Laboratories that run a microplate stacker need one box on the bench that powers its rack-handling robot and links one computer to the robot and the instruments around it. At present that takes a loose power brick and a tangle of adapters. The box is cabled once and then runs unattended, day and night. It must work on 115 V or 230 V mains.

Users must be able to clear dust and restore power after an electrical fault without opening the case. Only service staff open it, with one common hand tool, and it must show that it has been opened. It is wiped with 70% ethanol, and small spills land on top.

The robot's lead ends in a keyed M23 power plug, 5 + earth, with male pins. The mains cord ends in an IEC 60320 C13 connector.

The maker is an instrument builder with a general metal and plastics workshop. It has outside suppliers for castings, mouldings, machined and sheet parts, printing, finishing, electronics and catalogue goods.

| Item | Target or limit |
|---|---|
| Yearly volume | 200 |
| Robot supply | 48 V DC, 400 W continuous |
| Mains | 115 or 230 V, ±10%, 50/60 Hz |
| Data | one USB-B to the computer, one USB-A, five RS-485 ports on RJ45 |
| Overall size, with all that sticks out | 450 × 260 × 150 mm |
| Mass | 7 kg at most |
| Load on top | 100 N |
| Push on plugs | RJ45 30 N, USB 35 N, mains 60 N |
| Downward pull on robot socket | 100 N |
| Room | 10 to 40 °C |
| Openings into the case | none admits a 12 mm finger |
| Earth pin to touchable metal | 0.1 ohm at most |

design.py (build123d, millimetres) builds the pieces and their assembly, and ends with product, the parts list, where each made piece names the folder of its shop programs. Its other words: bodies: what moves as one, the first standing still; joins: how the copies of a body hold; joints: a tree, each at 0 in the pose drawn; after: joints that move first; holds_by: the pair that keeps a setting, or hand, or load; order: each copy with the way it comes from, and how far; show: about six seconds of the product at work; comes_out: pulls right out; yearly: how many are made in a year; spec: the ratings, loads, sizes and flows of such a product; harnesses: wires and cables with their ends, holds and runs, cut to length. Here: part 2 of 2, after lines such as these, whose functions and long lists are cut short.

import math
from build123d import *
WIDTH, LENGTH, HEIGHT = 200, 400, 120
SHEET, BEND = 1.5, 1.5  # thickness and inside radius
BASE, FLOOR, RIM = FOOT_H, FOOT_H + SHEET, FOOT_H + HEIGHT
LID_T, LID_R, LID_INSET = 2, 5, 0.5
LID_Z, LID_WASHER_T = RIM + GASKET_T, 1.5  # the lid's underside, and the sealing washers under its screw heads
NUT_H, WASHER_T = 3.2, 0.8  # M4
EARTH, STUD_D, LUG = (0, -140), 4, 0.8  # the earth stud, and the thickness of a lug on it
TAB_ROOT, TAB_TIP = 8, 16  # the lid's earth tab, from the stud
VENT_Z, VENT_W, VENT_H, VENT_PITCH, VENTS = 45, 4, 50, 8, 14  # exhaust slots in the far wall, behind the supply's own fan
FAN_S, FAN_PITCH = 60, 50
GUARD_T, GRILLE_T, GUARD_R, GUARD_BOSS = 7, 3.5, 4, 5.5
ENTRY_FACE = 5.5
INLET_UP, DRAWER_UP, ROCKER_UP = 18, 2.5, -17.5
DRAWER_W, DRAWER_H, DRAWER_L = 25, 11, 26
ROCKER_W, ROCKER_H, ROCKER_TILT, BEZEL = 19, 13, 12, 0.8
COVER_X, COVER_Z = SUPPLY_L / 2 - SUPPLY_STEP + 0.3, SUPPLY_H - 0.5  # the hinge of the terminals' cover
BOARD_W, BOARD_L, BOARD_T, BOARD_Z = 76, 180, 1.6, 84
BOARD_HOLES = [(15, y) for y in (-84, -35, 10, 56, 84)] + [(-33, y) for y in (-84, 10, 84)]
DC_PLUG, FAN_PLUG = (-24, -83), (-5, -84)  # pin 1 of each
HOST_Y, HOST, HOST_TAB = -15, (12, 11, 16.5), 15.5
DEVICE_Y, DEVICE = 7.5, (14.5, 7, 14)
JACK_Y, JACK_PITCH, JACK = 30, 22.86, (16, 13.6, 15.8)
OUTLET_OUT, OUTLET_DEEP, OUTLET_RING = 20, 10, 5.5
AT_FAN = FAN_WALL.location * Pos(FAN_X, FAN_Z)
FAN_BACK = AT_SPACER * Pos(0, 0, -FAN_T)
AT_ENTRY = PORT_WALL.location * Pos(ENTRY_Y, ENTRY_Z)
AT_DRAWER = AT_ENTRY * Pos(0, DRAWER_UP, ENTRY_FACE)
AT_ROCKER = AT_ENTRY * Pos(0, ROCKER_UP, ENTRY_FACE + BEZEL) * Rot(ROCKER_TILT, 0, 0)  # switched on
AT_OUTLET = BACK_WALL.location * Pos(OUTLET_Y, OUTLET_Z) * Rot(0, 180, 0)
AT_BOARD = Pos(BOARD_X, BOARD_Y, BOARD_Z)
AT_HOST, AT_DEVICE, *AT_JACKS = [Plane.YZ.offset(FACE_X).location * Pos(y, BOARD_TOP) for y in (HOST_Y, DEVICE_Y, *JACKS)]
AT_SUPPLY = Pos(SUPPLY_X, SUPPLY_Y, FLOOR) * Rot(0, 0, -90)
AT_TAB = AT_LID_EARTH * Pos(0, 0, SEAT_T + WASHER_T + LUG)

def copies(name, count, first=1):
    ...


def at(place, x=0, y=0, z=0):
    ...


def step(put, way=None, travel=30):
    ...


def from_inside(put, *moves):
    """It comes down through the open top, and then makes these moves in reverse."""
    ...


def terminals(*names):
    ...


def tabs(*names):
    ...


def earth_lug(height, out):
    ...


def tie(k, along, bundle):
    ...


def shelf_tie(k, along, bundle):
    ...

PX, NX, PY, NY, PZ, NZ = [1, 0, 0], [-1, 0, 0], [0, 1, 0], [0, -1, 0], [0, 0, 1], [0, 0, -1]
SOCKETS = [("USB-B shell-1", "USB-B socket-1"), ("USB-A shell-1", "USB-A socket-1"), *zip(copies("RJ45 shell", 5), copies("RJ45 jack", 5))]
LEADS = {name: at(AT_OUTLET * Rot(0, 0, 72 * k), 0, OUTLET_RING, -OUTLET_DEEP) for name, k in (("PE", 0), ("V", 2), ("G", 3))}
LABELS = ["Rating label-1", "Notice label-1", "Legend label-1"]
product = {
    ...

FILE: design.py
    "joints": [
        {"name": "switch", "type": "hinge", "on": "case", "moves": "rocker", "at": at(AT_ROCKER), "axis": NY, "range": [0, 2 * ROCKER_TILT], "holds_by": ["Rocker-1", "Entry module-1"]},
        {"name": "fan", "type": "hinge", "on": "case", "moves": "rotor", "at": at(FAN_BACK), "axis": NY},
        # With the cord out, a screwdriver frees the drawer's catch, which is left out
        {"name": "fuses", "type": "slide", "on": "case", "moves": "drawer", "at": at(AT_DRAWER), "axis": PX, "range": [0, DRAWER_L + 2], "comes_out": True, "holds_by": ["Fuse drawer-1", "Entry module-1"]},
        {"name": "terminals", "type": "hinge", "on": "case", "moves": "cover", "at": at(AT_SUPPLY, COVER_X, 0, COVER_Z), "axis": NX, "range": [0, 95], "holds_by": ["Terminal cover-1", "Power supply-1"]},
    ],
    "harnesses": [
        {"name": "Earth lead", "after": "Entry screw-1",
         "ends": {"inlet": tabs("PE"), "stud": earth_lug(LUG, [1, -0.7, 0])},
         "runs": [["inlet", 90, "stud"]],
         "wires": [["PE", "inlet.PE", "stud.1", "1.5 mm2 green-yellow"]]},
        {"name": "Mains", "after": "Wall screw-1",  # the wires are sized for the current at 115 V
         "ends": {"supply": terminals("N", "L", "PE"), "switch": tabs("L", "N"), "stud": earth_lug(2 * LUG + NUT_H, PX)},
         "holds": {"tie": tie(1, NY, 7)},
         "runs": [{"via": ["supply", 75, "tie", 80, "switch"], "cover": "sleeve"}, ["tie", 40, "stud"]],
         "wires": [["L", "switch.L", "supply.L", "1 mm2 brown", 5.3], ["N", "switch.N", "supply.N", "1 mm2 blue", 5.3], ["PE", "stud.1", "supply.PE", "1.5 mm2 green-yellow"]]},
        {"name": "Robot feed", "after": "Wall screw-1",
         "ends": {"outlet": {"on": "Outlet insert-1", "by": "lead", "at": at(AT_OUTLET, z=-OUTLET_DEEP), "out": PX, "pins": LEADS},
                  "supply": terminals("V2", "G2"), "stud": earth_lug(3 * LUG + NUT_H, NX)},
         "holds": {"tie": tie(2, PY, 8)},
         "runs": [["outlet", 82, "tie", 63, "supply"], ["tie", 85, "stud"]],
         "wires": [["+48V", "supply.V2", "outlet.V", "2.5 mm2 red", 10.5], ["GND", "supply.G2", "outlet.G", "2.5 mm2 black", 10.5], ["PE", "stud.1", "outlet.PE", "2.5 mm2 green-yellow"]]},
        {"name": "Return bond", "after": "Wall screw-1",  # earths the 48 V return, so that no fault current takes the USB lead
         "ends": {"supply": terminals("G3"), "stud": earth_lug(4 * LUG + NUT_H, [-1, 2, 0])},
         "runs": [["supply", 88, "stud"]],
         "wires": [["GND>PE", "supply.G3", "stud.1", "2.5 mm2 green-yellow"]]},
        {"name": "Board feed", "after": "Wall screw-1",  # led over the supply's top, behind the mains terminals; the resettable fuse in its red wire, sleeved at the supply's end, is left out
         "ends": {"supply": terminals("V3", "G1"), "board": {"board": "Interface board-1", "ref": "J1"}},
         "holds": {"tie": shelf_tie(1, NY, 6.5)},
         "runs": [{"via": ["supply", 195, [-55, -70, 65], [-40, -10, 78], [-5, 25, 82], "tie", 80, "board"], "cover": "sleeve"}],
         "wires": [["+48V_IN", "supply.V3", "board.1", "AWG16 red", 0.3], ["GND", "supply.G1", "board.2", "AWG16 black", 0.3]]},
        {"name": "Fan lead", "after": "Wall screw-1",
         "ends": {"fan": {"on": "Fan frame-1", "by": "lead", "at": at(FAN_BACK, 0, FAN_S / 2, 1.5), "out": PZ, "row": PX}, "board": {"board": "Interface board-1", "ref": "J2"}},
         "holds": {"tie": shelf_tie(2, NX, 3)},
         "runs": [{"via": ["fan", 170, "tie", 55, "board"], "cover": "sleeve"}],
         "wires": [["+12V", "fan.1", "board.1", "AWG26 red", 0.16], ["GND", "fan.2", "board.2", "AWG26 black", 0.16]]},
        {"name": "Lid earth", "after": "Wall screw-1",  # its locking receptacle is taken off the tab once the lid is lifted
         "ends": {"stud": earth_lug(5 * LUG + NUT_H, [-1, -2, 0]), "lid": {"on": "Earth tab-1", "by": "spade 6.3", "at": at(AT_TAB, TAB_ROOT, 0, LUG / 2), "out": PX, "row": PY}},
         "holds": {"tie": tie(3, PZ, 3)},
         "runs": [["stud", 145, "tie", 170, "lid"]],
         "wires": [["PE", "stud.1", "lid.1", "1.5 mm2 green-yellow"]]},
    ],
    "order": [
        step("Tub-1"),
        # Nuts and studs are pressed in while the tub's ends are open; the powder coat follows the welds, with the threads masked
        step(copies("Clinch nut M4", 4), NZ), step(copies("Clinch nut M3", 4), PZ), step(copies("Clinch nut M3", 2, 5), NX),
        step(["Earth stud-1", *copies("Tie stud", 2)], NZ), step("Tie stud-3", NX),
        {"group": "fan end", "steps": [step("Fan wall-1"), step(copies("Clinch nut M4", 2, 5), NZ), step(copies("Fan standoff", 4), NY)]},
        {"group": "far end", "steps": [step("Far wall-1"), step(copies("Clinch nut M4", 2, 7), NZ)]},
        step("@fan end", NY), step("@far end", PY),
        *[step([f"Foot-{k}", f"Foot washer-{k}"], NZ) for k in range(1, 5)],
        step(copies("Foot screw", 4), NZ),
        from_inside(copies("Tie mount", 2)), from_inside(copies("Tie nut", 2)), from_inside(["Tie mount-3"], [30, 0, 0]), from_inside(["Tie nut-3"], [30, 0, 0]),
        from_inside(["Fan spacer-1"], [0, 30, 0]), from_inside(["Fan frame-1", "Fan rotor-1"], [0, 30, 0]),
        from_inside(copies("Fan washer", 4), [0, 30, 0]), from_inside(copies("Fan screw", 4), [0, 30, 0]),
        from_inside(["Toothed washer-1"]),
        step(["Entry module-1", "Entry contacts-1", "Rocker-1"], PX, 40), step(copies("Entry screw", 2), PX),
        from_inside(["Earth nut-1"]),
        {"group": "fuse holder", "steps": [step("Fuse drawer-1"), step(copies("Fuse", 2), NX)]},
        step("@fuse holder", PX),
        step(["Outlet shell-1", "Outlet insert-1"], NX), from_inside(copies("Outlet washer", 4), [40, 0, 0]), from_inside(copies("Outlet screw", 4), [40, 0, 0]),
        from_inside(["Power supply-1", "Terminal cover-1"], [15, 0, 0]), step(copies("Supply screw", 4), NZ),
        {"group": "card", "steps": [step("Interface board-1"), *[step(list(pair), PZ) for pair in SOCKETS]]},
        {"group": "carrier", "steps": [step("Shelf-1"), step(copies("Clinch nut M4", 4, 9), NX, 100),
                                       {"put": copies("Standoff", len(BOARD_HOLES)), "path": [[0, 0, -20], [-100, 0, 0]]},
                                       step("@card", PZ), step(copies("Board screw", len(BOARD_HOLES)), PZ)]},
        from_inside(["@carrier"], [-20, 0, 0]), step(copies("Wall screw", 4), PX),
        from_inside(["Earth washer-1"]), from_inside(["Earth lock nut-1"]),
        {"group": "top", "steps": [step("Lid-1"), *[step(c, NZ) for c in ("Lid stud-1", "Seat washer-1", "Earth washer-2", "Toothed washer-2", "Earth tab-1", "Earth lock nut-2", "Lid gasket-1")]]},
        step("@top", PZ), step(copies("Lid washer", 8), PZ), step(copies("Lid screw", 8), PZ),
        step(LABELS, PX), step("Tamper sticker-1", [1, 0, 1]),
        {"group": "filter", "steps": [step("Fan guard-1"), step("Filter pad-1", PY)]},
        step("@filter", NY), step(copies("Guard screw", 4), NY),
    ],
    "spec": {
        "size": [None, LENGTH + GUARD_T, LID_Z + LID_T + LID_WASHER_T + 2.2], "grams": 6200, "volts": 230, "watts": 600, "ip": 20,
        "mates": [["Entry module-1", "IEC 60320 C14"], ["RJ45 jack-1", "RJ45"], ["USB-B socket-1", "USB-B"], ["USB-A socket-1", "USB-A"]],
        "wetted": [], "meets": ["ethanol"], "range_c": [10, 40],
        "loads": [{"on": "Lid-1", "newtons": 100, "way": NZ}, {"on": "Entry module-1", "newtons": 60, "way": NX}, {"on": "RJ45 shell-3", "newtons": 30, "way": NX}, {"on": "USB-B shell-1", "newtons": 35, "way": NX},
                  {"on": "Fan guard-1", "newtons": 50, "way": PY, "at": at(AT_FAN, z=GUARD_T)}, {"on": "Outlet shell-1", "newtons": 100, "way": NZ},
                  {"on": "Interface board-1", "newtons": 50, "way": NZ, "at": at(AT_BOARD, *DC_PLUG, BOARD_T)}],
        "flows": [{"of": "air", "in": at(AT_FAN, 0, 12, GUARD_T - 1), "out": [VENT_PITCH / 2, LENGTH / 2 - SHEET / 2, VENT_Z]}],
        "acts": [
            {"act": "lift", "mate": "bench", "grip": "Tub-1", "at": [WIDTH / 2 - 6, 0, BASE], "by": ["weight"], "curve": [[0, 0], [1, 61], [100, 61]], "source": "worked"},
            {"act": "plug in the robot", "mate": "M23 power plug", "grip": "Outlet shell-1", "at": at(AT_OUTLET, z=OUTLET_OUT), "hold": "Tub-1",
             "by": ["contact springs of the bought socket"], "curve": [[0, 0], [4, 2], [6, 25], [11.5, 20], [12, 40]], "source": "usual values: 20 to 40 N"},
            {"act": "plug in a port lead", "mate": "RJ45 plug", "grip": "RJ45 jack-1", "at": at(AT_JACKS[0], 0, JACK[1] / 2), "hold": "Tub-1",
             "by": ["contact wires of the bought jack", "the plug's latch"], "curve": [[0, 0], [6, 2], [12.5, 18], [13, 8], [14, 25]], "source": "usual values: 20 to 30 N at most"},
            {"act": "plug in the computer", "mate": "USB-B plug", "grip": "USB-B socket-1", "at": at(AT_HOST, 0, HOST[1] / 2), "hold": "Tub-1",
             "by": ["shell springs of the bought socket"], "curve": [[0, 0], [2, 4], [4, 20], [8.4, 13], [8.9, 30]], "source": "USB 2.0: 35 N in at most, 10 N out at least"},
            {"act": "plug in a device", "mate": "USB-A plug", "grip": "USB-A socket-1", "at": at(AT_DEVICE, 0, DEVICE[1] / 2), "hold": "Tub-1",
             "by": ["shell springs of the bought socket"], "curve": [[0, 0], [2, 4], [4, 20], [8.4, 13], [8.9, 30]], "source": "USB 2.0: 35 N in at most, 10 N out at least"},
            {"act": "plug in the mains cord", "mate": "IEC 60320 C13 connector", "grip": "Entry module-1", "at": at(AT_ENTRY, 0, INLET_UP, ENTRY_FACE), "hold": "Tub-1",
             "by": ["the cord's contact springs on the three pins"], "curve": [[0, 0], [5, 1], [7, 12], [10, 35], [16.5, 28], [17, 50]], "source": "IEC 60320: 10 to 50 N"},
            {"act": "rocker switch off and on", "joint": "switch", "from": 0, "to": 2 * ROCKER_TILT, "grip": "Rocker-1", "at": at(AT_ROCKER, 0, 5, 2.2), "hold": "Tub-1",
             "by": ["sprung plunger of the bought switch"], "curve": [[0, 0], [2, 4], [9, 6], [13, 0], [20, -2], [24, 6]], "source": "usual values: 4 to 10 N"},
            {"act": "draw the fuse holder", "joint": "fuses", "from": 0, "to": DRAWER_L + 2, "grip": "Fuse drawer-1", "at": at(AT_DRAWER, 0, DRAWER_H / 2 - 1), "hold": "Tub-1",
             "by": ["catch and fuse clips of the bought module"], "curve": [[0, 0], [1, 18], [2, 8], [6, 6], [8, 0.5], [DRAWER_L + 2, 0.1]], "source": "usual values: 10 to 25 N, prised with a screwdriver"},
        ],
    },
    "show": [{"move": {"switch": 2 * ROCKER_TILT}, "seconds": 0.6}, {"move": {"fuses": DRAWER_L}, "seconds": 1}, {"move": {"fuses": 0}, "seconds": 1},
             {"move": {"switch": 0}, "seconds": 0.6}, {"move": {"fan": 2160}, "seconds": 3, "steady": True}],
}
